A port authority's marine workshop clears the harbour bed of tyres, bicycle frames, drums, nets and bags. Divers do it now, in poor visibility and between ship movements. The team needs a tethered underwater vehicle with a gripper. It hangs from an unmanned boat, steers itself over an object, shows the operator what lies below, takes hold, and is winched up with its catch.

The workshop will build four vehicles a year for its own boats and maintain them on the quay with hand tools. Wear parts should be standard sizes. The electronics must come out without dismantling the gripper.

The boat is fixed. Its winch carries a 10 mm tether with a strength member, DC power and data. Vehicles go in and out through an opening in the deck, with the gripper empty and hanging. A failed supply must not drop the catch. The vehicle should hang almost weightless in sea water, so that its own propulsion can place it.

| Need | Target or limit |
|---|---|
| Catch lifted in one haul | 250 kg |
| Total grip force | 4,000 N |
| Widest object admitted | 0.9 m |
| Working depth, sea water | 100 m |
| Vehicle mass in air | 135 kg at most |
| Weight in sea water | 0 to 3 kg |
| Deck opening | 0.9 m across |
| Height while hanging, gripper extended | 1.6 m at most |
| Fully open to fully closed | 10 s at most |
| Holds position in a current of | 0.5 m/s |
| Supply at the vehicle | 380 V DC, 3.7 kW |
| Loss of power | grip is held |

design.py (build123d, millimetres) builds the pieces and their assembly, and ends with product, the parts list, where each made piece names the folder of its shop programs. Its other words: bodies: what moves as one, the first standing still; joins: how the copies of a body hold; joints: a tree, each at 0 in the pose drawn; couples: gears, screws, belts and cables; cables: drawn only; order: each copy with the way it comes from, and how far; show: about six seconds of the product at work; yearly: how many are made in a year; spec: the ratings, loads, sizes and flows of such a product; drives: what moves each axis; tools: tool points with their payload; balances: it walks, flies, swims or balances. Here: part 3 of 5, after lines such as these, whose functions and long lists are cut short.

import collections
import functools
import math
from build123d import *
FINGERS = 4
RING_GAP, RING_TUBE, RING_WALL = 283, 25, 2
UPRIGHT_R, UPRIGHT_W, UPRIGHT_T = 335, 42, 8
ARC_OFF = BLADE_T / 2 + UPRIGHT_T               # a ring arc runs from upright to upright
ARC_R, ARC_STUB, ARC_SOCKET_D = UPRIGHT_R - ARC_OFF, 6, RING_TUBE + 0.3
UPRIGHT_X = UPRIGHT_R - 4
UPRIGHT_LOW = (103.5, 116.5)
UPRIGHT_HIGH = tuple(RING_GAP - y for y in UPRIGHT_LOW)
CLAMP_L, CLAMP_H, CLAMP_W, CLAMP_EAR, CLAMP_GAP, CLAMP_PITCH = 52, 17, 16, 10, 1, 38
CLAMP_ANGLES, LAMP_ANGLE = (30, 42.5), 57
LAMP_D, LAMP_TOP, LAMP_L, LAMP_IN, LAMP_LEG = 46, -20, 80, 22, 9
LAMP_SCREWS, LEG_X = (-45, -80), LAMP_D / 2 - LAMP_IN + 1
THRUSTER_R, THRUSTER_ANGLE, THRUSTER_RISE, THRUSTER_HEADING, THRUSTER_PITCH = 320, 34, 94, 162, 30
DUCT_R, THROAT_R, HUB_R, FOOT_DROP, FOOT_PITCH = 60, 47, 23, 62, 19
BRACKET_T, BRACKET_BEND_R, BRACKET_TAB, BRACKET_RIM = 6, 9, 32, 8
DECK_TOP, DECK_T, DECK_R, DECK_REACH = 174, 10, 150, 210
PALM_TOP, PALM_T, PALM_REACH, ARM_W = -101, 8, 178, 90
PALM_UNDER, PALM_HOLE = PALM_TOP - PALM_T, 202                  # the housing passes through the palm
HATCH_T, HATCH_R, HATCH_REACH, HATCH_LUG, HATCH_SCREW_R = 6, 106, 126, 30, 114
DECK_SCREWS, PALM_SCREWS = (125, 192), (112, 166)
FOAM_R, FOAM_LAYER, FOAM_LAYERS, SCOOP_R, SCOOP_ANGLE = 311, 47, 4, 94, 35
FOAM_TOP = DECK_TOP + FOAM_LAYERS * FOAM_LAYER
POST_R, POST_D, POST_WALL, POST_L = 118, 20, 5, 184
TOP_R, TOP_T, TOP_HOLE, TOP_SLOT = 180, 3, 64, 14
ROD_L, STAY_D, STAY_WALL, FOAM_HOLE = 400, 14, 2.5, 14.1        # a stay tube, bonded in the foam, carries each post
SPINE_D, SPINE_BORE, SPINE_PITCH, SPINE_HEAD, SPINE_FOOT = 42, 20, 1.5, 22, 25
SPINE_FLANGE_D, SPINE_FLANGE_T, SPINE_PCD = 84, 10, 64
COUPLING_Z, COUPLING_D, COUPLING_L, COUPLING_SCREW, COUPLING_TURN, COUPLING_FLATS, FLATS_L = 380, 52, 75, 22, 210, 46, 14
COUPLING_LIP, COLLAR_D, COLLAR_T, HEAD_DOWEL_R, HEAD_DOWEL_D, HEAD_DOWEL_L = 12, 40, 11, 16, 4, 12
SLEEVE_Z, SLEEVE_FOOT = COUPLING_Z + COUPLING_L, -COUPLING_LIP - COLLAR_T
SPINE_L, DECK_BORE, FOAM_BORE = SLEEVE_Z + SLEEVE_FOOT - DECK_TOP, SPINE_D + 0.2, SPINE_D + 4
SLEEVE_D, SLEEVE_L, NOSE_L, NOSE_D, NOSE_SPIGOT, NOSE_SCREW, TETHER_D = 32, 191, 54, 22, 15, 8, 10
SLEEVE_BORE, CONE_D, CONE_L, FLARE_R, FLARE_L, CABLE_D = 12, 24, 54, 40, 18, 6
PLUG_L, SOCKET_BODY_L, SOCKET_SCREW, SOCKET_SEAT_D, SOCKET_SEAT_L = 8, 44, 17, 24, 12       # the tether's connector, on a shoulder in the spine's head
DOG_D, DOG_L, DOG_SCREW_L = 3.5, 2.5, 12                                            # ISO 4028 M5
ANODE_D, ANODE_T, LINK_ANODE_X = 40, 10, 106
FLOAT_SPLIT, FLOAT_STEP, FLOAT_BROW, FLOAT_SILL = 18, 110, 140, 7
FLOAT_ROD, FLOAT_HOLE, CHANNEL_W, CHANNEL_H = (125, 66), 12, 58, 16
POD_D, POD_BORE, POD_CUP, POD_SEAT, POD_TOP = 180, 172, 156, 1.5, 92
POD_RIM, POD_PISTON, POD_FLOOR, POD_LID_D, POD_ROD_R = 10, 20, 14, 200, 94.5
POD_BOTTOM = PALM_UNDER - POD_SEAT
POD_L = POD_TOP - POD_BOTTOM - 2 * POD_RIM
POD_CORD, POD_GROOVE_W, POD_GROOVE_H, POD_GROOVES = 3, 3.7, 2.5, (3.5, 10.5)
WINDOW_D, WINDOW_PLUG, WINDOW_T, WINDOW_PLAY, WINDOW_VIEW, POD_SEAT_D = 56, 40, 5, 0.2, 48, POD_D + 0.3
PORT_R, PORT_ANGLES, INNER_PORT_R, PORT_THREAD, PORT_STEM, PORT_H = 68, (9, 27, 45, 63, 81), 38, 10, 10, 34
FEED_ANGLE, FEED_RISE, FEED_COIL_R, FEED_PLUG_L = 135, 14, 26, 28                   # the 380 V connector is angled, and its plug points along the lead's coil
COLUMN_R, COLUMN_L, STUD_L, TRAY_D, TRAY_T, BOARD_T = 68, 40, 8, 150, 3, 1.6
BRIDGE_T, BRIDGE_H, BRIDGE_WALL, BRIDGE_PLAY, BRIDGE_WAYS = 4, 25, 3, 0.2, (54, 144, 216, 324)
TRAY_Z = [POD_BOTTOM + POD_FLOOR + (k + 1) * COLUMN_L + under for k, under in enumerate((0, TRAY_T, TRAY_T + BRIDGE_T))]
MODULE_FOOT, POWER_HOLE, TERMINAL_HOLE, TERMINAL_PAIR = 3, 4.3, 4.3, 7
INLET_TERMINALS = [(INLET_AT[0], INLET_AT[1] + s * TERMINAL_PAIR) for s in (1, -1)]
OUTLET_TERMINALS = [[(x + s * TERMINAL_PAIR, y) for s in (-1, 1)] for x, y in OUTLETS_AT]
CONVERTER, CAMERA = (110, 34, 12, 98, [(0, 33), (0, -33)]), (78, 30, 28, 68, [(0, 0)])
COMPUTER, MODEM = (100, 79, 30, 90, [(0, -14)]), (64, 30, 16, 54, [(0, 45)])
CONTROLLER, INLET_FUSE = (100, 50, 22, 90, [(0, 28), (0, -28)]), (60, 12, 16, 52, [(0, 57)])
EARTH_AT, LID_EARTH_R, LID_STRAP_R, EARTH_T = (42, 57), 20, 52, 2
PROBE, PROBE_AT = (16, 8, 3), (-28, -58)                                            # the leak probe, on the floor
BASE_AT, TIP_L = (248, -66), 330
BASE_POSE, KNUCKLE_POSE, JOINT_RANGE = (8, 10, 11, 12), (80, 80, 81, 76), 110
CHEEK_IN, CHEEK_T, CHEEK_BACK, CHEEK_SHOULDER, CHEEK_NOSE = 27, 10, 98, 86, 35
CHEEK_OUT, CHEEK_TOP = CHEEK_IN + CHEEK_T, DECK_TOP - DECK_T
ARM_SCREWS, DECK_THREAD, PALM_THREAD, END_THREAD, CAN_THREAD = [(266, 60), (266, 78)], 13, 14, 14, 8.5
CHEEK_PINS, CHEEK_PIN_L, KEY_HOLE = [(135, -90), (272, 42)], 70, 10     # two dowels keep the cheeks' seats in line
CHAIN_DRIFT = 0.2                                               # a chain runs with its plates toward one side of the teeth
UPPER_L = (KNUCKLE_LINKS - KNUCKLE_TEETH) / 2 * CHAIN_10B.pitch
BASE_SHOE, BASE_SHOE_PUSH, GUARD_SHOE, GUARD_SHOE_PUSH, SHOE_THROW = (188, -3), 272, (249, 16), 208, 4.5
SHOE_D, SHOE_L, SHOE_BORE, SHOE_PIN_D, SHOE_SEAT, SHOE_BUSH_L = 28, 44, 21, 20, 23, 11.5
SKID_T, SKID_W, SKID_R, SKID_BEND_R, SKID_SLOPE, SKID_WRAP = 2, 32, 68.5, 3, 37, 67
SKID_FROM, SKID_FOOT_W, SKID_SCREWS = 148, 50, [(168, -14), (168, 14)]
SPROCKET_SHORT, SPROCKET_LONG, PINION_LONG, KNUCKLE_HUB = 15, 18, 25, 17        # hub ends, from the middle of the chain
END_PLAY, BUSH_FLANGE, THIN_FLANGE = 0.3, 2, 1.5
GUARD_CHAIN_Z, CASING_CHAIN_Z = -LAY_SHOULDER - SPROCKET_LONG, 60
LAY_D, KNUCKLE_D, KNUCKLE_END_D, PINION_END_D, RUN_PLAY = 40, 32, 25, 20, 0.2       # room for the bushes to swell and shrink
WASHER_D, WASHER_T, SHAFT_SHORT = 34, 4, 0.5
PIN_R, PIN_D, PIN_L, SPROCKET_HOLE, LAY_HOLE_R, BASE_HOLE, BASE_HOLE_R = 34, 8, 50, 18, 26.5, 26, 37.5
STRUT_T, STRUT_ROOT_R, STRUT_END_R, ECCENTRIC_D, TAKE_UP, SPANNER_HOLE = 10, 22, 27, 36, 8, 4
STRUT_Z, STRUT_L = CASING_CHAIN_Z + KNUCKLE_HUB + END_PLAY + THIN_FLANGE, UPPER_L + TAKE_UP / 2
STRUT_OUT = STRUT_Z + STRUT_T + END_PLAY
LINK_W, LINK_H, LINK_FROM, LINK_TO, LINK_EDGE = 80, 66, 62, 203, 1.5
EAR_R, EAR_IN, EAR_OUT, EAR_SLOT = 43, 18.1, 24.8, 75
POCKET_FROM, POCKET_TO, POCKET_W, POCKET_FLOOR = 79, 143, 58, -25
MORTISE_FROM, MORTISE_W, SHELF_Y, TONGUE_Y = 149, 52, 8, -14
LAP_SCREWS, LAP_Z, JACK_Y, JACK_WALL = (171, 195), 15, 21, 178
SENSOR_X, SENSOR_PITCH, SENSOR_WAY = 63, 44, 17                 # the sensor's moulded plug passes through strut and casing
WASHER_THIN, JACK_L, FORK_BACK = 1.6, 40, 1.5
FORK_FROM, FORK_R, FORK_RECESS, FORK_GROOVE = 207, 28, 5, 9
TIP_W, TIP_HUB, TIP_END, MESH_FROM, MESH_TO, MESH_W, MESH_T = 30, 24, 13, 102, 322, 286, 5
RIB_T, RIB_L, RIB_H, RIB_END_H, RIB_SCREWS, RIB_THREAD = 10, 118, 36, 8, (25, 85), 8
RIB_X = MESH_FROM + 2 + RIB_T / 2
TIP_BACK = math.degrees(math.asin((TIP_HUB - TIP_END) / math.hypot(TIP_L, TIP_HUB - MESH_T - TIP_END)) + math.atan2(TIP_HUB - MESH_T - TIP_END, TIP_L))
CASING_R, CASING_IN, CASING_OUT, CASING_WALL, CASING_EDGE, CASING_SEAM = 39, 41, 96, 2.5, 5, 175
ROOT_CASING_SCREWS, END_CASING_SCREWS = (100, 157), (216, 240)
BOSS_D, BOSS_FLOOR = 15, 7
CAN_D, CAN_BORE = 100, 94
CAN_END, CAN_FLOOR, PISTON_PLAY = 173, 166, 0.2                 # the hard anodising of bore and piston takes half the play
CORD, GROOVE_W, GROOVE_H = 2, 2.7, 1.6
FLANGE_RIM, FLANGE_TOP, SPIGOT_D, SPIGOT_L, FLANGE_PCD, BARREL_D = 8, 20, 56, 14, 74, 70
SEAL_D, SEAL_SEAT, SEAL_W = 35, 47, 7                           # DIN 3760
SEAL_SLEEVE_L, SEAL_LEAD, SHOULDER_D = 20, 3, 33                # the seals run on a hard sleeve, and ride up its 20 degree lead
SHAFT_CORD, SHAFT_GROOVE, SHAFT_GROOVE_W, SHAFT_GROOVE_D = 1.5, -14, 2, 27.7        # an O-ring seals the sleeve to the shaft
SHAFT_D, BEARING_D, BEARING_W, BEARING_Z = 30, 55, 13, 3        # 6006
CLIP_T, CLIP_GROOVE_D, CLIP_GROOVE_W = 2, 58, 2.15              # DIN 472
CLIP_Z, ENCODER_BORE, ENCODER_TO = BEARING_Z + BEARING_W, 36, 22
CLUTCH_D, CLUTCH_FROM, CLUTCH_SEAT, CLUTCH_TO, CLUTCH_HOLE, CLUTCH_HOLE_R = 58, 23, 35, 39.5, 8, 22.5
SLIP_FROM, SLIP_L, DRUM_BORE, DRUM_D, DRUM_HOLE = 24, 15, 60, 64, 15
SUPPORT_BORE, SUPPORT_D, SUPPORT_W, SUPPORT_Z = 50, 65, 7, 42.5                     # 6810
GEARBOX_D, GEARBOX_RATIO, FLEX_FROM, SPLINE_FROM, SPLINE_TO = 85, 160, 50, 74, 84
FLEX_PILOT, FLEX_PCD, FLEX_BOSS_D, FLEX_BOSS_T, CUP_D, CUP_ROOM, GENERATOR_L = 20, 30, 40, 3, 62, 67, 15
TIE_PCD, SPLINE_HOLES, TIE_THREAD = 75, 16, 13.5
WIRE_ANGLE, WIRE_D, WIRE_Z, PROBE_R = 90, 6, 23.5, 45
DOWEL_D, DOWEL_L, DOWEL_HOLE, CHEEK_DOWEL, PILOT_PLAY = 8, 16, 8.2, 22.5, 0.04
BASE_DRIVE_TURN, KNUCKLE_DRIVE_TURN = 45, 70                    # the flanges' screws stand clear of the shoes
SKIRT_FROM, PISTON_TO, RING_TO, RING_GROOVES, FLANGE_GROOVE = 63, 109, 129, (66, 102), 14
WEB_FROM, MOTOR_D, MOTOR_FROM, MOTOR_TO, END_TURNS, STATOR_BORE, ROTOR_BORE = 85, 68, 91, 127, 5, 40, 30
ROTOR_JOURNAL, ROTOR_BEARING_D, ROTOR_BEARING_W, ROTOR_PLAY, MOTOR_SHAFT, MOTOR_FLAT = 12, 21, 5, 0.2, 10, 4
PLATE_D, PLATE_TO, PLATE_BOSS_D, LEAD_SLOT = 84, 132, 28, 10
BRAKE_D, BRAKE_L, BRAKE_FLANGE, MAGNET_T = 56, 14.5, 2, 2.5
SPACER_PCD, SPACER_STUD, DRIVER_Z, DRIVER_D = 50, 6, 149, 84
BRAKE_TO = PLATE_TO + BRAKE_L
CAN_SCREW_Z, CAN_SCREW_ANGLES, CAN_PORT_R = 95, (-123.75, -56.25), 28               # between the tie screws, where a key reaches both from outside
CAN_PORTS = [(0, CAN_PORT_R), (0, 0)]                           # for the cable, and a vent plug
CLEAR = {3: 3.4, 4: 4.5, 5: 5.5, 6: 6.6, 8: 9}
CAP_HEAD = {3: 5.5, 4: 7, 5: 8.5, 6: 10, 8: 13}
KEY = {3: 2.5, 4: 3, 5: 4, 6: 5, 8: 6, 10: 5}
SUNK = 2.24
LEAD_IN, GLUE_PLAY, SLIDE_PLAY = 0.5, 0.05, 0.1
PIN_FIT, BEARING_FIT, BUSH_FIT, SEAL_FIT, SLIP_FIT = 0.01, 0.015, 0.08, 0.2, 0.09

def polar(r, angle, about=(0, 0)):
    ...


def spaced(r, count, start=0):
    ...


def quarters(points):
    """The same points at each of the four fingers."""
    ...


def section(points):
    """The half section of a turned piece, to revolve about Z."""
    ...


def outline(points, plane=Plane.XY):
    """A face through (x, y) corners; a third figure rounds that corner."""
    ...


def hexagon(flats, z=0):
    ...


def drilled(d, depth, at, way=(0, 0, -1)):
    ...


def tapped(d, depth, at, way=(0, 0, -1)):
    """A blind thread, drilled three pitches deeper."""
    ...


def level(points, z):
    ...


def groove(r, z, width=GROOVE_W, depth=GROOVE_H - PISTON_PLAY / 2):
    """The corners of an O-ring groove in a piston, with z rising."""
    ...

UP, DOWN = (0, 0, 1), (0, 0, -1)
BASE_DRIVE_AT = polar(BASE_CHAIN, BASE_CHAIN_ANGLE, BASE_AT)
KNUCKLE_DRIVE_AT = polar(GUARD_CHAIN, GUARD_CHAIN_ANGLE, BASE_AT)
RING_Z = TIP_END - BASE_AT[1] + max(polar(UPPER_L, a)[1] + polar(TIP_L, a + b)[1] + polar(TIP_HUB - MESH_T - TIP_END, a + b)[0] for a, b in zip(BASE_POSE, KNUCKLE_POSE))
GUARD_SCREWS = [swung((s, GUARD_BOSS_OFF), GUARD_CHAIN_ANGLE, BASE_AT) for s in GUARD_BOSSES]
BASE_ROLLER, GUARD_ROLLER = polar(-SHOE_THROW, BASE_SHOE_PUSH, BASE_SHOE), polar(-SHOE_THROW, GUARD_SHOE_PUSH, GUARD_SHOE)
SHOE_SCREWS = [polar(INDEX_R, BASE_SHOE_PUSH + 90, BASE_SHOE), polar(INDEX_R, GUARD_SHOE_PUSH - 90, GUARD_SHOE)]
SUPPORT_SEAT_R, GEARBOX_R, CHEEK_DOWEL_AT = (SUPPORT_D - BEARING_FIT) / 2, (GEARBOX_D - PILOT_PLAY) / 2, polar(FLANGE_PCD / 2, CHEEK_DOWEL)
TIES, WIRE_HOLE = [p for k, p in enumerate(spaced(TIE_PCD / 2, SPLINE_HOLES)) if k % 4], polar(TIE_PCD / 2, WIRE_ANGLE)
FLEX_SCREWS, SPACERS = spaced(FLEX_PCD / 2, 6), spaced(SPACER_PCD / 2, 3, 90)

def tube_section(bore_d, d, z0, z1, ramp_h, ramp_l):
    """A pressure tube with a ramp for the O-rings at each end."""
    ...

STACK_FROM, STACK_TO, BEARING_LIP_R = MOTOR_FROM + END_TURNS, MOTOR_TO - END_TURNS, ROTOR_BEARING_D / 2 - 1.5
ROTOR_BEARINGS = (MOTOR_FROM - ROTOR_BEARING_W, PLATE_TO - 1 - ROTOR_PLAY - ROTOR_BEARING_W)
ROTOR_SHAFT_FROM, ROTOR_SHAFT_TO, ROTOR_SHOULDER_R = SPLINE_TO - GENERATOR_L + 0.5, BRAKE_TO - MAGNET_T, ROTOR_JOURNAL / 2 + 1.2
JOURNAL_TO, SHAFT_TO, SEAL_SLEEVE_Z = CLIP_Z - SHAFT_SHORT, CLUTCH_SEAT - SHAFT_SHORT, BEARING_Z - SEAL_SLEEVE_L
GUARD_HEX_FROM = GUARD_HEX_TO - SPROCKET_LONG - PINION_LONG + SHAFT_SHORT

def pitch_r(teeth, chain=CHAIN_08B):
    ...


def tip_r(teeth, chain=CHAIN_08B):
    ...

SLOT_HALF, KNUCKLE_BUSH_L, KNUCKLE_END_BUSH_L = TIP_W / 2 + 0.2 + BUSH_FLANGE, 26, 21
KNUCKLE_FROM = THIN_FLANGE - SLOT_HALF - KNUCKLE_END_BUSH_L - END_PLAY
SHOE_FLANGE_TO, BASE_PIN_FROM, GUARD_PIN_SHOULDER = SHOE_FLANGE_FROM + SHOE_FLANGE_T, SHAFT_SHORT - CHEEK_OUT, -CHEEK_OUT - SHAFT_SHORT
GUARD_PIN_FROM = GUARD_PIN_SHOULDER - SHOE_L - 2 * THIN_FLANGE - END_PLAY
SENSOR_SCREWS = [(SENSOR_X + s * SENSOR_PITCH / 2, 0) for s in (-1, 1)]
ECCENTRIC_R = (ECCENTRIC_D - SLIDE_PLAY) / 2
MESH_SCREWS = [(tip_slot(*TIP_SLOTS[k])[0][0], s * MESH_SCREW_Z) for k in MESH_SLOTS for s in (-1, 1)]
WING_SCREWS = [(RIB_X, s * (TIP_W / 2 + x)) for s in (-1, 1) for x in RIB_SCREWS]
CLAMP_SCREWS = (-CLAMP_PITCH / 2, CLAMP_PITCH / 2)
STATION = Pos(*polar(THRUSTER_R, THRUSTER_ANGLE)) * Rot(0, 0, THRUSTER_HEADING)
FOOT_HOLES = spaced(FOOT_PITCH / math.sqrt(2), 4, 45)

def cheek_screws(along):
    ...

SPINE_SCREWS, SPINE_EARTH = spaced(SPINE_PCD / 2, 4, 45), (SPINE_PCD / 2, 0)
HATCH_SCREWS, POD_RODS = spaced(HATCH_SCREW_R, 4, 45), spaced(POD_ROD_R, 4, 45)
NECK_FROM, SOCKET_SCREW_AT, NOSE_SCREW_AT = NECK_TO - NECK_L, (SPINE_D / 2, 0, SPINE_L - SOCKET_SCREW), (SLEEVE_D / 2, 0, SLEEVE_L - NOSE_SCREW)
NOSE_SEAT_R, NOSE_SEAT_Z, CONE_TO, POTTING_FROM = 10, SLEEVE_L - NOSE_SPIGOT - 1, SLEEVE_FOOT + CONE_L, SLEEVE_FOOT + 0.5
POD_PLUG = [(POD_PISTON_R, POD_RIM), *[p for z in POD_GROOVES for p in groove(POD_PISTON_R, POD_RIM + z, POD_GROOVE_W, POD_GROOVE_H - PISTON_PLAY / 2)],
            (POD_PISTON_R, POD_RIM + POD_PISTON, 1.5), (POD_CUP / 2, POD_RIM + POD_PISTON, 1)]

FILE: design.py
POD_BASE_SECTION = [(WINDOW_D / 2 + 0.2, 0, LEAD_IN), (POD_D / 2, 0, 0.8), (POD_D / 2, POD_RIM, LEAD_IN), *POD_PLUG, (POD_CUP / 2, POD_FLOOR), (WINDOW_PLUG / 2, POD_FLOOR), (WINDOW_PLUG / 2, WINDOW_T, 0.8), (WINDOW_D / 2 + 0.2, WINDOW_T)]
POD_LID_SECTION = [(0, 0), (POD_LID_D / 2, 0, 0.8), (POD_LID_D / 2, POD_RIM, LEAD_IN), *POD_PLUG, (POD_CUP / 2, POD_FLOOR), (0, POD_FLOOR)]
POD_TUBE_SECTION = tube_section(POD_BORE, POD_D, 0, POD_L, 1, 3)
WINDOW_R = (WINDOW_PLUG - PISTON_PLAY) / 2
WINDOW_SECTION = [(0, WINDOW_PLAY), (WINDOW_D / 2, WINDOW_PLAY, LEAD_IN), (WINDOW_D / 2, WINDOW_T, LEAD_IN), (WINDOW_R, WINDOW_T), *groove(WINDOW_R, WINDOW_T + 2), (WINDOW_R, POD_FLOOR - 0.5, LEAD_IN), (0, POD_FLOOR - 0.5)]
OUTER_PORTS, INNER_PORTS, SERVICE_PORTS = quarters([polar(PORT_R, a) for a in PORT_ANGLES]), spaced(INNER_PORT_R, 2, 45), [polar(INNER_PORT_R, a) for a in (0, -45)]
FEED_PORT, LID_STRAP, COLUMNS = polar(INNER_PORT_R, FEED_ANGLE), (-LID_STRAP_R, 0), spaced(COLUMN_R, 4)


def module_screws(*modules):
    return [(x + s * pitch / 2, y) for _, _, _, pitch, places in modules for x, y in places for s in (-1, 1)]


def make_housing_base():
    with BuildPart() as part:
        revolve(section(POD_BASE_SECTION), Axis.Z)
        tapped(4, STUD_L + 0.5, level([*COLUMNS, EARTH_AT], POD_FLOOR))
        tapped(3, 6.5, level(module_screws(CONVERTER, CAMERA, INLET_FUSE), POD_FLOOR))
    return part.part


def make_housing_lid():
    """Drawn upside down: z = 0 is the wet face."""
    with BuildPart() as part:
        revolve(section(POD_LID_SECTION), Axis.Z)
        drilled(PORT_THREAD, POD_FLOOR + 1, [(x, -y, 0) for x, y in (FEED_PORT, *OUTER_PORTS, *INNER_PORTS, *SERVICE_PORTS)], UP)
        drilled(5, POD_RIM + 1, level(POD_RODS, 0), UP)
        tapped(4, STUD_L - 1, level([LID_STRAP], 0), UP)
        tapped(4, STUD_L - 1, [(-LID_EARTH_R, 0, POD_FLOOR)])
    return part.part


def make_housing_tube():
    with BuildPart() as part:
        revolve(section(POD_TUBE_SECTION), Axis.Z)
    return part.part


def make_camera_window():
    with BuildPart() as part:
        revolve(section(WINDOW_SECTION), Axis.Z)
    return part.part


def make_electronics_tray():
    """Carries the computer and the modem."""
    with BuildPart() as part:
        with BuildSketch():
            Circle(TRAY_D / 2)
            with Locations(COLUMNS):
                Circle(CLEAR[4] / 2, mode=Mode.SUBTRACT)
            with Locations((0, -28), (0, 18)):
                RectangleRounded(64, 36, 8, mode=Mode.SUBTRACT)
        extrude(amount=TRAY_T)
        drilled(3, TRAY_T + 1, level(module_screws(COMPUTER, MODEM), TRAY_T))
    return part.part


BRIDGE_R = (POD_BORE - BRIDGE_PLAY) / 2
BRIDGE_SECTION = [(0, 0), (BRIDGE_R, 0, 1), (BRIDGE_R, BRIDGE_H, 1), (BRIDGE_R - BRIDGE_WALL, BRIDGE_H), (BRIDGE_R - BRIDGE_WALL, BRIDGE_T), (0, BRIDGE_T)]


def make_heat_bridge():
    """Carries the thruster controllers; its rim, greased with thermal paste, passes their heat to the wet tube. The leads pass through its slots."""
    with BuildPart() as part:
        revolve(section(BRIDGE_SECTION), Axis.Z)
        drilled(CLEAR[4], BRIDGE_T + 1, level(COLUMNS, BRIDGE_T))
        drilled(3, BRIDGE_T + 1, level(module_screws(CONTROLLER), BRIDGE_T))
        with BuildSketch():
            with Locations([Pos(*polar(BRIDGE_R - 10, a)) * Rot(0, 0, a + 90) for a in BRIDGE_WAYS]):
                SlotOverall(24, 12)
        extrude(amount=BRIDGE_T, mode=Mode.SUBTRACT)
    return part.part


def make_power_board():
    with BuildPart() as part:
        with BuildSketch():
            Circle(TRAY_D / 2)
            with Locations(COLUMNS):
                Circle(POWER_HOLE / 2, mode=Mode.SUBTRACT)
            with Locations(INLET_TERMINALS, *OUTLET_TERMINALS):
                Circle(TERMINAL_HOLE / 2, mode=Mode.SUBTRACT)
        extrude(amount=BOARD_T)
    return part.part


# ================================================================ Bought parts
def turned(points):
    with BuildPart() as part:
        revolve(section(points), Axis.Z)
    return part.part


def ring(inner, outer, z0, z1):
    return turned([(inner / 2, z0), (outer / 2, z0), (outer / 2, z1), (inner / 2, z1)])


@functools.cache
def screw(head, d, length):
    """A socket screw: "cap" ISO 4762, "button" ISO 7380, "sunk" ISO 10642 or "set" ISO 4026."""
    r, tip = d / 2, min(0.12 * d, 0.6)
    top, rim = {"cap": (d, [(r, 0), (CAP_HEAD.get(d, 0) / 2, 0), (CAP_HEAD.get(d, 0) / 2, d, 0.1 * d)]),
                "button": (0.55 * d, [(r, 0), (0.95 * d, 0), (0.95 * d, 0.08 * d), (0.8 * d, 0.32 * d), (0.4 * d, 0.55 * d)]),
                "sunk": (0, [(r, r - SUNK * r), (SUNK * r, 0)]), "set": (0, [(r, 0)])}[head]
    with BuildPart() as part:
        revolve(section([(0, -length), (r, -length, tip), *rim, (0, top)]), Axis.Z)
        extrude(hexagon(KEY[d] if head == "cap" else 0.6 * d, top), amount=-0.4 * d, mode=Mode.SUBTRACT)
    return part.part


def lock_nut(d, flats, hexagon_h, height):
    """ISO 7040, with its nylon insert in the collar."""
    with BuildPart() as part:
        extrude(hexagon(flats), amount=hexagon_h)
        revolve(section([(0, hexagon_h), (0.47 * flats, hexagon_h), (0.47 * flats, height, 0.07 * flats), (0, height)]), Axis.Z)
        drilled(d, height + 1, [(0, 0, height)])
    return part.part


def dowel(d, length):
    r = (d + PIN_FIT) / 2
    return turned([(0, 0), (r, 0, 0.1 * d), (r, length, 0.1 * d), (0, length)])


def rod(d, length):
    return turned([(0, -length), (d / 2, -length, 0.6), (d / 2, 0), (0, 0)])


def o_ring(bore_d, gland, cord):
    """Squeezed between a bore and the floor of its groove, which lie gland apart."""
    with BuildPart() as part:
        Torus((bore_d - gland) / 2, cord / 2)
    return part.part


def bush(d, outer, flange_d, length, flange=BUSH_FLANGE):
    """A flanged polymer bush, with the underside of its flange at z = 0."""
    r = (outer + BUSH_FIT) / 2
    return turned([(d / 2, flange - length), (r, flange - length, 0.5), (r, 0), (flange_d / 2, 0), (flange_d / 2, flange), (d / 2, flange, 0.5)])


def make_casing_grommet():
    """Slit, so that it goes round the cable; its lip snaps behind the casing's wall."""
    r = SENSOR_WAY / 2
    with BuildPart() as part:
        revolve(section([(CABLE_D / 2, -CASING_WALL - 2), (r - 0.5, -CASING_WALL - 2), (r + 0.8, -CASING_WALL - 0.5), (r + 0.8, -CASING_WALL), (r, -CASING_WALL), (r, 0),
                         (r + 2.5, 0), (r + 2.5, 1.5), (CABLE_D / 2 + 1, 6), (CABLE_D / 2, 6)]), Axis.Z)
        Box(SENSOR_WAY, 0.2, SENSOR_WAY, align=(Align.MIN, Align.CENTER, Align.CENTER), mode=Mode.SUBTRACT)
    return part.part


def spacer(d, flats, length, stud):
    """A hexagon spacer, male below and female above."""
    with BuildPart() as part:
        extrude(hexagon(flats), amount=length)
        Cylinder(d / 2, stud, align=(Align.CENTER, Align.CENTER, Align.MAX))
        drilled(d, 8, [(0, 0, length)])
    return part.part


def port_fitting(height):
    """A plug or sensor with an M10 stem and its own face seal."""
    with BuildPart() as part:
        extrude(hexagon(16), amount=6)
        revolve(section([(0, -PORT_STEM), (PORT_THREAD / 2, -PORT_STEM), (PORT_THREAD / 2, 1), (7.5, 1), (7.5, height, 1.5), (0, height)]), Axis.Z)
    return part.part


def make_connector():
    """A bulkhead socket, with the cable's moulded plug locked in it."""
    with BuildPart() as part:
        add(port_fitting(PORT_H - 10))
        revolve(section([(0, PORT_H - 10), (5.5, PORT_H - 10), (4.5, PORT_H), (0, PORT_H)]), Axis.Z)
    return part.part

def make_inlet_connector():
    """An angled bulkhead socket, with the lead's straight plug locked in it along +x."""
    with BuildPart() as part:
        add(port_fitting(FEED_RISE + 8))
        plug = Solid.revolve(section([(0, 0), (7, 0), (7, FEED_PLUG_L - 10), (5.5, FEED_PLUG_L - 10), (4.5, FEED_PLUG_L), (0, FEED_PLUG_L)]), 360, Axis.Z)
        add(Plane((0, 0, FEED_RISE), z_dir=(1, 0, 0)).location * plug)
    return part.part


def make_tether_socket():
    """Its collar stands on the shoulder in the spine, and guides the plug; the dog of a set screw clocks it and holds it down."""
    seat_z, collar = PLUG_L - SOCKET_SEAT_L, (SOCKET_SEAT_D - SLIDE_PLAY) / 2
    with BuildPart() as part:
        revolve(section([(0, -SOCKET_BODY_L), (SOCKET_R, -SOCKET_BODY_L, 4), (SOCKET_R, seat_z), (collar, seat_z), (collar, PLUG_L - 0.5), (SPINE_BORE / 2, PLUG_L - 0.5, 1), (SPINE_BORE / 2, 0), (0, 0)]), Axis.Z)
        drilled(DOG_D + SLIDE_PLAY, DOG_L, [(SOCKET_R, 0, PLUG_L - SOCKET_SCREW)], (-1, 0, 0))
    return part.part


def make_socket_screw():
    with BuildPart() as part:
        add(screw("set", 5, DOG_SCREW_L - DOG_L - 0.5))
        Cylinder(DOG_D / 2, DOG_SCREW_L, align=(Align.CENTER, Align.CENTER, Align.MAX))
        extrude(hexagon(KEY[3]), amount=-3, mode=Mode.SUBTRACT)
    return part.part


def make_leak_probe():
    with BuildPart() as part:
        Box(*PROBE, align=(Align.CENTER, Align.CENTER, Align.MIN))
    return part.part


def make_circlip():
    with BuildPart() as part:
        add(ring(BEARING_D - 7, CLIP_GROOVE_D, 0, CLIP_T))
        with Locations(Rot(0, 0, WIRE_ANGLE)):
            Box(CLIP_GROOVE_D, WIRE_D, 3 * CLIP_T, align=(Align.MIN, Align.CENTER, Align.CENTER), mode=Mode.SUBTRACT)
    return part.part


def make_seal_sleeve():
    """Slides over the shaft's O-ring on a lead in its bore, and is clamped between the shoulder and the bearing."""
    lead, inside = SEAL_LEAD * math.tan(math.radians(20)), (SHAFT_D + GLUE_PLAY) / 2
    return turned([(inside + 0.4, SEAL_SLEEVE_Z), (SEAL_D / 2 - lead, SEAL_SLEEVE_Z), (SEAL_D / 2, SEAL_SLEEVE_Z + SEAL_LEAD), (SEAL_D / 2, BEARING_Z, 0.3), (inside, BEARING_Z), (inside, SEAL_SLEEVE_Z + 1.5)])


def runs(wheels):
    """The free runs of a chain that goes anticlockwise round wheels (centre, radius); a shoe outside the loop has a negative radius.
    Each run has its two ends, and the angle of its outward side."""
    pairs = list(zip(wheels, [*wheels[1:], wheels[0]]))
    sides = [math.degrees(math.atan2(b[1] - a[1], b[0] - a[0]) - math.acos((ra - rb) / math.dist(a, b))) for (a, ra), (b, rb) in pairs]
    return [(polar(ra, side, a), polar(rb, side, b), side) for ((a, ra), (b, rb)), side in zip(pairs, sides)]


def loop(wheels, offset, z):
    """The face inside a chain's pitch line, grown by the offset."""
    wheels, edges = [(centre, r + offset) for centre, r in wheels], []
    for (centre, r), (_, on, came), (off, end, goes) in zip(wheels, [runs(wheels)[-1], *runs(wheels)], runs(wheels)):
        middle = came + ((goes - came) % 360 - 360 * (r < 0)) / 2
        edges += [Edge.make_three_point_arc(*level([on, polar(r, middle, centre), off], z)), Edge.make_line(*level([off, end], z))]
    return Face(Wire(edges))


def duplex(chain, first, second, shoe=None):
    """A duplex chain round two sprockets (centre, teeth) and past a shoe: its three bands of plates, and the rollers of the free runs."""
    half, middle, outer = chain.plate_h / 2, (chain.row - chain.inner_w) / 2, (chain.row + chain.inner_w) / 2
    wheels = [(centre, pitch_r(teeth, chain)) for centre, teeth in (first, second)]
    if shoe:
        wheels.insert(1, (shoe, -SHOE_D / 2 - half))
    rollers = [polar(k * chain.pitch, side + 90, start) for start, end, side in runs(wheels) for k in range(int(math.dist(start, end) / chain.pitch + 0.5))]
    with BuildPart() as part:
        for z0, z1 in ((-chain.width / 2, -outer), (-middle, middle), (outer, chain.width / 2)):
            extrude(loop(wheels, half, z0) - loop(wheels, -half, z0), amount=z1 - z0, dir=UP)
        with Locations([p for p in rollers if all(math.dist(p, centre) > tip_r(teeth, chain) + chain.roller / 2 + 0.5 for centre, teeth in (first, second))]):
            Cylinder(chain.roller / 2, chain.width - 2)
    return part.part


def make_tolerance_ring():
    return turned([((CLUTCH_D - SLIP_FIT) / 2, SLIP_FROM), ((DRUM_BORE + SLIP_FIT) / 2, SLIP_FROM, 0.4), ((DRUM_BORE + SLIP_FIT) / 2, SLIP_FROM + SLIP_L, 0.4), ((CLUTCH_D - SLIP_FIT) / 2, SLIP_FROM + SLIP_L)])


def make_circular_spline():
    with BuildPart() as part:
        revolve(section([(CUP_D / 2 + 0.4, SPLINE_FROM), (GEARBOX_R, SPLINE_FROM, 0.4), (GEARBOX_R, SPLINE_TO, 0.4), (CUP_D / 2 + 0.4, SPLINE_TO)]), Axis.Z)
        drilled(CLEAR[4], SPLINE_TO - SPLINE_FROM + 1, level(spaced(TIE_PCD / 2, SPLINE_HOLES), SPLINE_TO))
    return part.part


def make_flexspline():
    r, boss, wall = CUP_D / 2, FLEX_BOSS_D / 2, 0.8
    with BuildPart() as part:
        revolve(section([(FLEX_PILOT / 2, FLEX_FROM), (boss, FLEX_FROM), (boss, FLEX_FROM + 1), (r, FLEX_FROM + 1, 0.4), (r, SPLINE_FROM), (r + 0.3, SPLINE_FROM), (r + 0.3, SPLINE_TO), (r - wall, SPLINE_TO),
                         (r - wall, FLEX_FROM + 1 + wall), (boss, FLEX_FROM + 1 + wall), (boss, FLEX_FROM + FLEX_BOSS_T), (FLEX_PILOT / 2, FLEX_FROM + FLEX_BOSS_T)]), Axis.Z)
        drilled(CLEAR[8], FLEX_BOSS_T + 1, level(FLEX_SCREWS, FLEX_FROM + FLEX_BOSS_T))
    return part.part


def shaft_socket(z0, z1):
    """Takes the hole for the motor's flatted shaft out of a hub."""
    with BuildSketch(Plane.XY.offset(z0)) as hole:
        Circle((MOTOR_SHAFT + GLUE_PLAY) / 2)
        with Locations((MOTOR_FLAT + GLUE_PLAY / 2, 0)):
            Rectangle(MOTOR_SHAFT, 2 * MOTOR_SHAFT, align=(Align.MIN, Align.CENTER), mode=Mode.SUBTRACT)
    extrude(hole.sketch, amount=z1 - z0, mode=Mode.SUBTRACT)


def make_wave_generator():
    r, start = CUP_D / 2 - 0.9, SPLINE_TO - GENERATOR_L
    with BuildPart() as part:
        revolve(section([(0, start), (10, start), (10, SPLINE_FROM + 1), (r, SPLINE_FROM + 1, 0.6), (r, SPLINE_TO, 0.6), (0, SPLINE_TO)]), Axis.Z)
        shaft_socket(start, SPLINE_TO)
    return part.part


def make_motor_stator():
    """The stack, with the winding's end turns at both sides."""
    r, bore_r, turns = (MOTOR_D - GLUE_PLAY) / 2, STATOR_BORE / 2, MOTOR_D / 2 - 1.5
    return turned([(bore_r + 1, MOTOR_FROM + 0.5), (turns, MOTOR_FROM + 0.5, 1), (turns, STACK_FROM), (r, STACK_FROM), (r, STACK_TO), (turns, STACK_TO), (turns, MOTOR_TO - 0.5, 1),
                   (bore_r + 1, MOTOR_TO - 0.5), (bore_r, STACK_TO), (bore_r, STACK_FROM)])


def make_brake_disc():
    with BuildPart() as part:
        Cylinder(BRAKE_D / 2 - 8, 3, align=(Align.CENTER, Align.CENTER, Align.MIN))
        shaft_socket(0, 3)
    return part.part


def make_brake_body():
    """Its magnet is notched for the three spacers that hold it."""
    room, hole, disc = BRAKE_D / 2 - 7.5, MOTOR_SHAFT / 2 + 4, PLATE_TO + BRAKE_FLANGE
    with BuildPart() as part:
        revolve(section([(hole, PLATE_TO), (BRAKE_D / 2, PLATE_TO), (BRAKE_D / 2, BRAKE_TO), (hole, BRAKE_TO), (hole, disc + 3.4), (room, disc + 3.4), (room, disc), (hole, disc)]), Axis.Z)
        drilled(8, BRAKE_L - BRAKE_FLANGE, level(SPACERS, BRAKE_TO))
        drilled(CLEAR[3], BRAKE_L + 1, level(SPACERS, BRAKE_TO))
    return part.part


def make_thruster_body():
    """Duct, foot, four arms, nose, stator, seven vanes and tail cone; z points to the nose."""
    with BuildPart() as part:
        with BuildSketch(Plane.XZ):
            with BuildLine():
                Spline((DUCT_R, 21), (DUCT_R - 3.5, 0), (THROAT_R + 3.5, -30))
                Polyline((THROAT_R + 3.5, -30), (THROAT_R + 1, -30), (THROAT_R, -14), (THROAT_R, 6))
                ThreePointArc((THROAT_R, 6), (THROAT_R + 2.2, 17), (DUCT_R - 6, 25))
                ThreePointArc((DUCT_R - 6, 25), (DUCT_R - 2, 25.3), (DUCT_R, 21))
            make_face()
            with BuildLine():
                Polyline((0, 66), (0, 22), (3.05, 22), (3.05, -11), (15, -11), (15, 7), (8, 7), (8, 10), (HUB_R, 10), (HUB_R, 38))
                Spline((HUB_R, 38), (HUB_R - 6, 56), (0, 66), tangents=((0, 1), (-1, 0.3)))
            make_face()
            with BuildLine():
                Polyline((0, -66), (0, -17.2), (8, -17.2), (8, -18), (HUB_R, -18), (HUB_R, -30))
                Spline((HUB_R, -30), (HUB_R - 7, -49), (0, -66), tangents=((0, -1), (-1, -0.7)))
            make_face()
        revolve(axis=Axis.Z)
        arm = Solid.extrude(outline([(HUB_R - 2, 20), (THROAT_R + 4, 9), (THROAT_R + 8, 20), (HUB_R - 2, 36)], Plane.XZ.offset(-2)), (0, -4, 0))
        vane = Solid.extrude(outline([(HUB_R - 2, -29), (THROAT_R + 2, -28), (THROAT_R + 2, -19), (HUB_R - 2, -19)], Plane.XZ.offset(-1.25)), (0, -2.5, 0))
        add([*(arm.rotate(Axis.Z, 90 * k) for k in range(4)), *(vane.rotate(Axis.Z, 90 + 360 * k / 7) for k in range(7))])
        extrude(outline([(-14, -14, 5), (14, -14, 5), (14, 18, 8), (-14, 18, 8)], Plane.XZ.offset(FOOT_DROP)), amount=THROAT_R + 3.5 - FOOT_DROP)
        drilled(3, 7, [(x, -FOOT_DROP, z) for x, z in FOOT_HOLES], (0, 1, 0))     # four M3 on a 19 square
    return part.part


def make_propeller(hand):
    """Three twisted blades on the rotor's bell."""
    with BuildPart() as blade:
        for r, chord, angle in ((HUB_R - 3, 24, 46), (34, 33, 30), (THROAT_R - 4, 24, 23)):
            with BuildSketch(Plane((r, 0, -4), x_dir=(0, 1, 0), z_dir=(1, 0, 0))):
                Ellipse(chord / 2, 1.4, rotation=-angle)
        loft()
    with BuildPart() as part:
        revolve(section([(0, -17), (HUB_R, -17), (HUB_R, 9), (15.5, 9), (15.5, -11.2), (3, -11.2), (3, 21), (0, 21)]), Axis.Z)
        add([blade.part.rotate(Axis.Z, 90 + 120 * k) for k in range(3)])
    return part.part if hand < 0 else mirror(part.part, Plane.YZ)


def hanging_case():
    """The lamp's or the sonar's. Each looks down from the lower ring, outside the grip."""
    with BuildPart() as part:
        revolve(section([(0, 2 - LAMP_L), (LAMP_D / 2 - 4, 2 - LAMP_L), (LAMP_D / 2 - 4, -LAMP_L), (LAMP_D / 2, -LAMP_L, 1), (LAMP_D / 2, 0, 2), (0, 0)]), Axis.Z)
        with Locations((LAMP_D / 2 + 1, 0, -10)):
            Box(6, CLAMP_W, LAMP_L - 20, align=(Align.MAX, Align.CENTER, Align.MAX))
        drilled(4, 8, [(LAMP_D / 2 + 1, 0, y - LAMP_TOP) for y in LAMP_SCREWS], (-1, 0, 0))
    return part.part


def module(length, width, height, pitch, hole=3):
    """A bought module on a foot plate with two screw holes."""
    with BuildPart() as part:
        extrude(outline([(x * length / 2, y * width / 2, 3) for x, y in ((-1, -1), (1, -1), (1, 1), (-1, 1))]), amount=MODULE_FOOT)
        Box(pitch - 2 * hole - 3, width - 2, height, align=(Align.CENTER, Align.CENTER, Align.MIN))
        drilled(CLEAR[hole], MODULE_FOOT + 1, [(s * pitch / 2, 0, MODULE_FOOT) for s in (-1, 1)])
    return part.part


# ================================================================ Where everything sits
BODY = Pos(0, 0, RING_Z)
FLIP = Rot(180, 0, 0)
QUADRANTS = [BODY * Rot(0, 0, 90 * i) for i in range(FINGERS)]
SIDES = [q * Rot(90, 0, 0) for q in QUADRANTS]
UPPERS = [s * Pos(*BASE_AT) * Rot(0, 0, -a) for s, a in zip(SIDES, BASE_POSE)]
KNUCKLES = [u * Pos(UPPER_L, 0) * Rot(0, 0, -a) for u, a in zip(UPPERS, KNUCKLE_POSE)]
BASE_DRIVES = [s * Pos(*BASE_DRIVE_AT, CHEEK_OUT) * Rot(0, 0, BASE_DRIVE_TURN) for s in SIDES]
KNUCKLE_DRIVES = [s * Pos(*KNUCKLE_DRIVE_AT, CHEEK_OUT) * Rot(0, 0, KNUCKLE_DRIVE_TURN) for s in SIDES]
DRIVES = [d for pair in zip(BASE_DRIVES, KNUCKLE_DRIVES) for d in pair]
POD = BODY * Pos(0, 0, POD_BOTTOM)
LID = BODY * Pos(0, 0, POD_TOP)
PALM, HATCH = BODY * Pos(0, 0, PALM_UNDER), BODY * Pos(0, 0, PALM_UNDER - HATCH_T)
HEAD = BODY * Rot(0, 0, COUPLING_TURN)
SPINE, COUPLING, SLEEVE = [HEAD * Pos(0, 0, z) for z in (DECK_TOP, COUPLING_Z, SLEEVE_Z)]
STRUTS = [u * Pos(0, 0, STRUT_Z) for u in UPPERS]


def on_ring(angle, up):
    """A clamp's place: on the upper ring with its saddle up, on the lower ring with its saddle down, or upright on the lower ring."""
    z, roll = {"upper": (RING_GAP, 90), "lower": (0, -90), "lamp": (0, 90)}[up]
    return Pos(*polar(ARC_R - 0.05, angle, (ARC_OFF, ARC_OFF)), z) * Rot(0, 0, angle) * Rot(roll, 0, 0)


UPPER_THRUSTER = Pos(0, 0, RING_GAP + THRUSTER_RISE) * STATION * Rot(0, -THRUSTER_PITCH, 0) * Rot(0, 90, 0) * Rot(0, 0, 90)
LOWER_THRUSTER = Pos(0, 0, -THRUSTER_RISE) * STATION * Rot(0, THRUSTER_PITCH, 0) * Rot(0, 90, 0) * Rot(0, 0, -90)
THRUSTERS = [q * t for q in QUADRANTS for t in (UPPER_THRUSTER, LOWER_THRUSTER)]
CLAMPS = [q * on_ring(a, up) for q in QUADRANTS for up in ("upper", "lower") for a in CLAMP_ANGLES]
LAMP_CLAMPS = [q * on_ring(LAMP_ANGLE, "lamp") for q in QUADRANTS[::2]]        # the lamp's, then the sonar's
LAMP = on_ring(LAMP_ANGLE, "lamp") * Pos(-LAMP_IN, LAMP_TOP) * Rot(-90, 0, 0)
Y_UP, Y_DOWN, X_OUT, X_IN = Rot(-90, 0, 0), Rot(90, 0, 0), Rot(0, 90, 0), Rot(0, -90, 0)     # turn a screw's head that way
ROD_TOP = DECK_TOP - DECK_T + ROD_L
FLOAT_ROD_L, POD_ROD_L = 302, 215


def each(frames, *offsets):
    return [f * o for f in frames for o in offsets or [Pos()]]


def spots(points, z, turn=Pos()):
    return [Pos(x, y, z) * turn for x, y in points]


SHAFT_ENDS = [e for u, k, d in zip(UPPERS, KNUCKLES, KNUCKLE_DRIVES) for e in (
    u * Pos(0, 0, STRUT_OUT), u * Pos(0, 0, GUARD_CHAIN_Z - SPROCKET_SHORT) * FLIP,
    k * Pos(0, 0, STRUT_OUT), k * Pos(0, 0, KNUCKLE_FROM) * FLIP, d * Pos(0, 0, GUARD_HEX_FROM - SHAFT_SHORT) * FLIP)]
SHAFT_ANODES = each(SHAFT_ENDS[1::5], Pos(0, 0, WASHER_T))
LINK_ANODES = each(UPPERS, Pos(LINK_ANODE_X, POCKET_FLOOR) * Y_UP)
SHOES = each(SIDES, Pos(*BASE_ROLLER, SHOE_FLANGE_TO + END_PLAY + THIN_FLANGE), Pos(*GUARD_ROLLER, GUARD_PIN_FROM + THIN_FLANGE))
MESHES = each(KNUCKLES, Pos(0, MESH_T - TIP_HUB) * Y_DOWN)
EARTHS = [POD * Pos(*EARTH_AT, POD_FLOOR), LID * Pos(-LID_EARTH_R, 0, -POD_FLOOR) * FLIP, LID * Pos(*LID_STRAP), BODY * Pos(*SPINE_EARTH, CHEEK_TOP - SPINE_FLANGE_T) * FLIP]
SOCKET_R, SET_SCREW_L = (SPINE_BORE - RUN_PLAY) / 2, 6
FEED_TANGENT = FEED_ANGLE + math.degrees(math.acos(FEED_COIL_R / INNER_PORT_R))
FEED = LID * Pos(*FEED_PORT) * Rot(0, 0, FEED_TANGENT + 90)

PLACES = {
    "Palm": [PALM],
    "Deck": [BODY * Pos(0, 0, CHEEK_TOP)],
    "Palm screw": each([PALM], *spots(cheek_screws(PALM_SCREWS), 0, FLIP)),
    "Deck screw": each([BODY], *spots(cheek_screws(DECK_SCREWS), DECK_TOP)),
    "Drive cheek": each(SIDES, Pos(0, 0, CHEEK_IN)),
    "Outer cheek": each(SIDES, Pos(0, 0, -CHEEK_OUT)),
    "Cage arm": SIDES,
    "Arm screw": each(SIDES, *spots(ARM_SCREWS, CHEEK_OUT), *spots(ARM_SCREWS, -CHEEK_OUT, FLIP)),
    "Cheek dowel": each(SIDES, *spots(CHEEK_PINS, -CHEEK_PIN_L / 2)),
    "Cheek bush": each(SIDES, Pos(*BASE_AT, CHEEK_OUT), Pos(*BASE_AT, -CHEEK_OUT) * FLIP),
    "Pinion bush": each(SIDES, Pos(*BASE_DRIVE_AT, -CHEEK_IN)),
    "Drive shaft bush": each(SIDES, Pos(*KNUCKLE_DRIVE_AT, -CHEEK_IN)),
    # Joint drives: for each finger the base's, then the knuckle's.
    "Drive flange": DRIVES,
    "Drive dowel": each(DRIVES, Pos(*CHEEK_DOWEL_AT, -DOWEL_L / 2)),
    "Flange screw": each(DRIVES, *spots(spaced(FLANGE_PCD / 2, 4, 45), -CHEEK_T, FLIP)),
    "Shaft seal": each(DRIVES, Pos(0, 0, -SEAL_W), Pos(0, 0, -2 * SEAL_W)),
    "Bearing outer ring": each(DRIVES, Pos(0, 0, BEARING_Z)),
    "Bearing inner ring": each(DRIVES, Pos(0, 0, BEARING_Z)),
    "Bearing circlip": each(DRIVES, Pos(0, 0, CLIP_Z)),
    "Seal sleeve": DRIVES,
    "Shaft O-ring": each(DRIVES, Pos(0, 0, SHAFT_GROOVE + SHAFT_GROOVE_W / 2)),
    "Joint encoder head": each(DRIVES, Pos(0, 0, CLIP_Z + CLIP_GROOVE_W)),
    "Joint encoder ring": each(DRIVES, Pos(0, 0, CLUTCH_FROM) * FLIP),
    "Base drive shaft": BASE_DRIVES,
    "Knuckle drive shaft": KNUCKLE_DRIVES,
    "Clutch hub": DRIVES,
    "Tolerance ring": DRIVES,
    "Clutch drum": DRIVES,
    "Clutch washer": each(DRIVES, Pos(0, 0, CLUTCH_SEAT)),
    "Clutch screw": each(DRIVES, Pos(0, 0, CLUTCH_SEAT + WASHER_T)),
    "Support outer ring": each(DRIVES, Pos(0, 0, SUPPORT_Z)),
    "Support inner ring": each(DRIVES, Pos(0, 0, SUPPORT_Z)),
    "Flexspline": DRIVES,
    "Flexspline screw": each(DRIVES, *spots(FLEX_SCREWS, FLEX_FROM + FLEX_BOSS_T)),
    "Circular spline": DRIVES,
    "Wave generator": DRIVES,
    "Gear tube": DRIVES,
    "Motor ring": DRIVES,
    "Can O-ring": each(DRIVES, *[Pos(0, 0, z + GROOVE_W / 2) for z in (FLANGE_GROOVE, *RING_GROOVES)]),
    "Tie screw": each(DRIVES, *spots(TIES, PLATE_TO)),
    "Motor stator": DRIVES,
    "Motor rotor": DRIVES,
    "Rotor shaft": DRIVES,
    "Rotor outer ring": each(DRIVES, *[Pos(0, 0, z) for z in ROTOR_BEARINGS]),
    "Rotor inner ring": each(DRIVES, *[Pos(0, 0, z) for z in ROTOR_BEARINGS]),
    "Motor end plate": DRIVES,
    "Brake body": DRIVES,
    "Brake disc": each(DRIVES, Pos(0, 0, PLATE_TO + BRAKE_FLANGE + RUN_PLAY)),
    "Encoder magnet": each(DRIVES, Pos(0, 0, ROTOR_SHAFT_TO)),
    "Driver spacer": each(DRIVES, *spots(SPACERS, PLATE_TO + BRAKE_FLANGE)),
    "Driver board": each(DRIVES, Pos(0, 0, DRIVER_Z)),
    "Driver screw": each(DRIVES, *spots(SPACERS, DRIVER_Z + BOARD_T)),
    "Motor can": DRIVES,
    "Can screw": each(DRIVES, *[Rot(0, 0, a) * Pos(CAN_D / 2, 0, CAN_SCREW_Z) * X_OUT for a in CAN_SCREW_ANGLES]),
    "Can connector": each(DRIVES, Pos(*CAN_PORTS[0], CAN_END)),
    "Can vent plug": each(DRIVES, Pos(*CAN_PORTS[1], CAN_END)),
    # Chains
    "Drive sprocket": [d * Pos(0, 0, z - CHEEK_OUT) for d, z in zip(DRIVES, (0, GUARD_CHAIN_Z) * FINGERS)],
    "Base sprocket": UPPERS,
    "Lay sprocket": each(UPPERS, Pos(0, 0, GUARD_CHAIN_Z)),
    "Knuckle sprocket": [f * Pos(0, 0, CASING_CHAIN_Z) for pair in zip(UPPERS, KNUCKLES) for f in pair],
    "Lay shaft": UPPERS,
    "Knuckle shaft": KNUCKLES,
    "End washer": SHAFT_ENDS,
    "End screw": each([e for k, e in enumerate(SHAFT_ENDS) if k % 5 != 1], Pos(0, 0, WASHER_T)),
    "Shaft anode screw": each(SHAFT_ANODES, Pos(0, 0, ANODE_T)),
    "Base shoe pin": each(SIDES, Pos(*BASE_SHOE) * Rot(0, 0, BASE_SHOE_PUSH + 180)),
    "Guard shoe pin": each(SIDES, Pos(*GUARD_SHOE) * Rot(0, 0, GUARD_SHOE_PUSH + 180)),
    "Chain shoe": SHOES,
    "Shoe bush": each(SHOES, Pos(0, 0, SHOE_L), FLIP),
    "Shoe screw": each(SIDES, *spots(SHOE_SCREWS, -CHEEK_OUT, FLIP)),
    "Base chain": each(SIDES, Pos(0, 0, -CHAIN_DRIFT)),
    "Guard chain": each(SIDES, Pos(0, 0, GUARD_CHAIN_Z - CHAIN_DRIFT)),
    "Knuckle chain": each(UPPERS, Pos(0, 0, CASING_CHAIN_Z - CHAIN_DRIFT)),
    "Root guard": each(SIDES, Pos(0, 0, -CHEEK_OUT)),
    "Guard screw": each(SIDES, *spots(GUARD_SCREWS, -CHEEK_OUT - BOSS_FLOOR, FLIP)),
    "Base chain guard": each(QUADRANTS, Pos(0, 0, PALM_UNDER)),
    "Chain guard screw": each(QUADRANTS, *spots(SKID_SCREWS, PALM_UNDER - SKID_T, FLIP)),
    # Links
    "Upper finger link": UPPERS,
    "Link bush": each(UPPERS, Pos(0, 0, EAR_OUT), Pos(0, 0, -EAR_OUT) * FLIP),
    "Sprocket pin": each(UPPERS, *spots(spaced(PIN_R, 4, 45), -PIN_L / 2)),
    "Link fork": UPPERS,
    "Lap washer": each(UPPERS, *[Pos(x, TONGUE_Y, z) * Y_DOWN for x in LAP_SCREWS for z in (-LAP_Z, LAP_Z)]),
    "Lap screw": each(UPPERS, *[Pos(x, TONGUE_Y - WASHER_THIN, z) * Y_DOWN for x in LAP_SCREWS for z in (-LAP_Z, LAP_Z)]),
    "Jack screw": each(UPPERS, Pos(FORK_FROM - JACK_L, JACK_Y) * X_IN),
    "Link anode screw": each(LINK_ANODES, Pos(0, 0, ANODE_T)),
    "Chain strut": STRUTS,
    "Strut eccentric": each(STRUTS, Pos(STRUT_L, 0)),
    "Strut bush": each(STRUTS, FLIP, Pos(UPPER_L, 0) * FLIP),
    "Strut screw": each(STRUTS, Pos(STRUT_L + ECCENTRIC_R + SET_SCREW_L, 0, STRUT_T / 2) * X_OUT),
    "Grip force sensor": each(STRUTS, Pos(SENSOR_X, 0) * FLIP),
    "Sensor screw": each(STRUTS, *spots(SENSOR_SCREWS, -MODULE_FOOT, FLIP)),
    "Knuckle bush": each(UPPERS, Pos(UPPER_L, 0, SLOT_HALF) * FLIP),
    "Knuckle end bush": each(UPPERS, Pos(UPPER_L, 0, -SLOT_HALF)),
    "Root casing": UPPERS[:3],
    "End casing": UPPERS[:3],
    "Blue root casing": UPPERS[3:],
    "Blue end casing": UPPERS[3:],
    "Casing grommet": each(UPPERS, Pos(SENSOR_X, 0, CASING_OUT)),
    "Casing screw": each(UPPERS, *[Pos(x, 0, LINK_W / 2 + BOSS_FLOOR) for x in (*ROOT_CASING_SCREWS, *END_CASING_SCREWS)]),
    "Finger tip link": KNUCKLES,
    "Finger mesh": MESHES,
    "Mesh rib": each(KNUCKLES, *[Pos(RIB_X + s * RIB_T / 2, MESH_T - TIP_HUB, s * TIP_W / 2) * Rot(0, -90 * s, 0) for s in (-1, 1)]),
    "Mesh screw": each(MESHES, *spots([*MESH_SCREWS, *WING_SCREWS], MESH_T)),
    "Grip strip": each(KNUCKLES, Pos(0, -TIP_HUB) * Y_DOWN),
    "Back strip": each(KNUCKLES, Rot(0, 0, -TIP_BACK) * Pos(0, TIP_HUB) * Y_UP),
    # Cage: each quadrant is two arcs welded between two uprights.
    "Upright": each(QUADRANTS, Rot(90, 0, 0) * Pos(UPRIGHT_R, 0, -ARC_OFF), Rot(0, 0, 90) * Rot(90, 0, 0) * Pos(UPRIGHT_R, RING_GAP, ARC_OFF) * FLIP),
    "Ring arc": each(QUADRANTS, Pos(ARC_OFF, ARC_OFF, RING_GAP), Pos(ARC_OFF, ARC_OFF, 0)),
    "Upright screw": each(SIDES, *[Pos(UPRIGHT_X, y, -ARC_OFF) * FLIP for y in UPRIGHT_LOW], *[Pos(UPRIGHT_X, y, ARC_OFF) for y in UPRIGHT_HIGH]),
    "Clamp saddle": CLAMPS + LAMP_CLAMPS,
    "Clamp cap": CLAMPS,
    "Clamp screw": each(CLAMPS, *[Pos(x, CLAMP_H + BRACKET_T) * Y_UP for x in CLAMP_SCREWS]) + each(LAMP_CLAMPS, *[Pos(x, CLAMP_H) * Y_UP for x in CLAMP_SCREWS]),
    "Upper thruster bracket": each(QUADRANTS, Pos(0, 0, RING_GAP + CLAMP_H) * STATION),
    "Lower thruster bracket": each(QUADRANTS, Pos(0, 0, -CLAMP_H) * STATION),
    "Thruster": THRUSTERS,
    "Right-hand propeller": THRUSTERS[::2],
    "Left-hand propeller": THRUSTERS[1::2],
    "Thruster screw": each(THRUSTERS, *[Pos(x, -FOOT_DROP - BRACKET_T, z) * Y_DOWN for x, z in FOOT_HOLES]),
    "Lamp holder": LAMP_CLAMPS,
    "Lamp": [QUADRANTS[0] * LAMP],
    "Sonar": [QUADRANTS[2] * LAMP],
    "Lamp screw": each(LAMP_CLAMPS, *[Pos(LEG_X + LAMP_LEG, y) * X_OUT for y in LAMP_SCREWS]),
    # Foam and tether head
    "Upper float": each(QUADRANTS, Pos(0, 0, FLOAT_STEP)),
    "Middle float": each(QUADRANTS, Pos(0, 0, FLOAT_SPLIT)),
    "Lower float": each(QUADRANTS, Pos(0, 0, PALM_TOP)),
    "Cheek float": each(SIDES, Pos(0, 0, -CHEEK_IN)),
    "Casing float": each(UPPERS, Pos(0, 0, LINK_W / 2)),
    "Float rod": each(QUADRANTS, Pos(*FLOAT_ROD, DECK_TOP)),
    "Anode": each(QUADRANTS, Pos(*FLOAT_ROD, PALM_UNDER) * FLIP) + LINK_ANODES + SHAFT_ANODES,
    "Anode nut": each(QUADRANTS, Pos(*FLOAT_ROD, PALM_UNDER - ANODE_T) * FLIP),
    "Foam layer": [BODY * Pos(0, 0, DECK_TOP + k * FOAM_LAYER) for k in range(FOAM_LAYERS)],
    "Foam rod": each([BODY], *spots(spaced(POST_R, 4), ROD_TOP)),
    "Foam stay": each([BODY], *spots(spaced(POST_R, 4), DECK_TOP)),
    "Post": each([BODY], *spots(spaced(POST_R, 4), FOAM_TOP)),
    "Top plate": [BODY * Pos(0, 0, FOAM_TOP + POST_L)],

    "Top nut": each([BODY], *spots(spaced(POST_R, 4), FOAM_TOP + POST_L + TOP_T)),
    "Spine": [SPINE],
    "Spine flange": [BODY * Pos(0, 0, CHEEK_TOP - SPINE_FLANGE_T)],
    "Spine screw": each([BODY], *spots(SPINE_SCREWS, DECK_TOP)),
    "Head dowel": [SPINE * Pos(-HEAD_DOWEL_R, 0, SPINE_L - HEAD_DOWEL_L / 2)],
    "Tether socket": [SPINE * Pos(0, 0, SPINE_L - PLUG_L)],
    "Socket screw": [SPINE * Pos(SOCKET_R - DOG_L + DOG_SCREW_L, *SOCKET_SCREW_AT[1:]) * X_OUT],
    "Head screw": [SLEEVE * Pos(NOSE_SEAT_R - GLUE_PLAY + SET_SCREW_L, *NOSE_SCREW_AT[1:]) * X_OUT],
    "Tether coupling": [COUPLING],
    "Coupling screw": [COUPLING * Pos(COUPLING_D / 2, 0, COUPLING_SCREW) * X_OUT],
    "Tether sleeve": [SLEEVE],
    "Tether potting": [SLEEVE],
    "Tether plug": [SLEEVE * Pos(0, 0, POTTING_FROM)],
    "Sleeve nose": [SLEEVE * Pos(0, 0, SLEEVE_L)],
    # Electronics housing
    "Housing base": [POD],
    "Housing tube": [POD * Pos(0, 0, POD_RIM)],
    "Housing lid": [LID * FLIP],
    "Housing O-ring": each([POD, LID * FLIP], *[Pos(0, 0, POD_RIM + z + POD_GROOVE_W / 2) for z in POD_GROOVES]),
    "Housing rod": each([LID], *spots(POD_RODS, 0)),
    "Housing nut": each([HATCH], *spots(POD_RODS, 0, FLIP)),
    "Hatch": [HATCH],
    "Hatch screw": each([HATCH], *spots(HATCH_SCREWS, 0, FLIP)),
    "Camera window": [POD],
    "Window O-ring": [POD * Pos(0, 0, WINDOW_T + 2 + GROOVE_W / 2)],
    "Lid connector": each([LID], *spots([*OUTER_PORTS, *INNER_PORTS], 0)),
    "Inlet connector": [FEED],
    "Lid vent plug": each([LID], *spots(SERVICE_PORTS[1:], 0)),
    "Depth sensor": each([LID], *spots(SERVICE_PORTS[:1], 0)),
    "Camera": each([POD], *spots(CAMERA[4], POD_FLOOR)),
    "Power converter": each([POD], *spots(CONVERTER[4], POD_FLOOR)),
    "Inlet fuse": each([POD], *spots(INLET_FUSE[4], POD_FLOOR)),
    "Leak probe": [POD * Pos(*PROBE_AT, POD_FLOOR)],
    "Earth terminal": EARTHS,
    "Earth screw": each(EARTHS, Pos(0, 0, EARTH_T)),
    "Tray column": [BODY * Pos(x, y, z - COLUMN_L) for z in TRAY_Z for x, y in COLUMNS],
    "Electronics tray": [BODY * Pos(0, 0, TRAY_Z[0])],
    "Heat bridge": [BODY * Pos(0, 0, TRAY_Z[1])],
    "Computer": each([BODY], *spots(COMPUTER[4], TRAY_Z[0] + TRAY_T)),
    "Tether modem": each([BODY], *spots(MODEM[4], TRAY_Z[0] + TRAY_T)),
    "Thruster controller": each([BODY], *spots(CONTROLLER[4], TRAY_Z[1] + BRIDGE_T)),
    "Module screw": each([POD], *spots(module_screws(CONVERTER, CAMERA, INLET_FUSE), POD_FLOOR + MODULE_FOOT)),
    "Tray screw": each([BODY], *spots(module_screws(COMPUTER, MODEM), TRAY_Z[0] + TRAY_T + MODULE_FOOT), *spots(module_screws(CONTROLLER), TRAY_Z[1] + BRIDGE_T + MODULE_FOOT)),
    "Power board": [BODY * Pos(0, 0, TRAY_Z[2])],
    "Power board screw": each([BODY], *spots(COLUMNS, TRAY_Z[2] + BOARD_T)),
}


def copies(name, piece):
    return [place * piece for place in PLACES[name]]


# ================================================================ Bodies, joints and order of assembly
def every(*pieces):
    return [f"{piece}-{k + 1}" for piece in pieces for k in range(len(PLACES[piece]))]


def share(k, groups, *pieces):
    """The copies that belong to the k-th of so many equal groups."""
    return [name for piece in pieces for n in [len(PLACES[piece]) // groups] for name in every(piece)[k * n:(k + 1) * n]]


def finger(i, *pieces):
    return share(i, FINGERS, *pieces)


def drive(k, *pieces):
    return share(k, 2 * FINGERS, *pieces)


def drive_shaft(k):
    return f"{('Base', 'Knuckle')[k % 2]} drive shaft-{k // 2 + 1}"


def propeller(k):
    return f"{('Right', 'Left')[k % 2]}-hand propeller-{k // 2 + 1}"


def casings(i):
    return [f"Root casing-{i + 1}", f"End casing-{i + 1}"] if i < 3 else ["Blue root casing-1", "Blue end casing-1"]


def shaft_end(i, end):
    """What holds one of a finger's five shaft ends, in the order of fitting. The lay shaft's end in the guard carries an anode for the chains and shafts."""
    washer = finger(i, "End washer")[end]
    return [washer, every("Anode")[2 * FINGERS + i], *finger(i, "Shaft anode screw")] if end == 1 else [washer, finger(i, "End screw")[end - (end > 1)]]


def point(frame, p=(0, 0, 0)):
    return [round(v, 4) for v in (frame * Pos(*p)).position]


def way(frame, v):
    return [round(c, 6) for c in (frame * Pos(*v)).position - frame.position]


def hinge(name, on, moves, frame, **more):
    return {"name": name, "type": "hinge", "on": on, "moves": moves, "at": point(frame), "axis": way(frame, DOWN), **more}
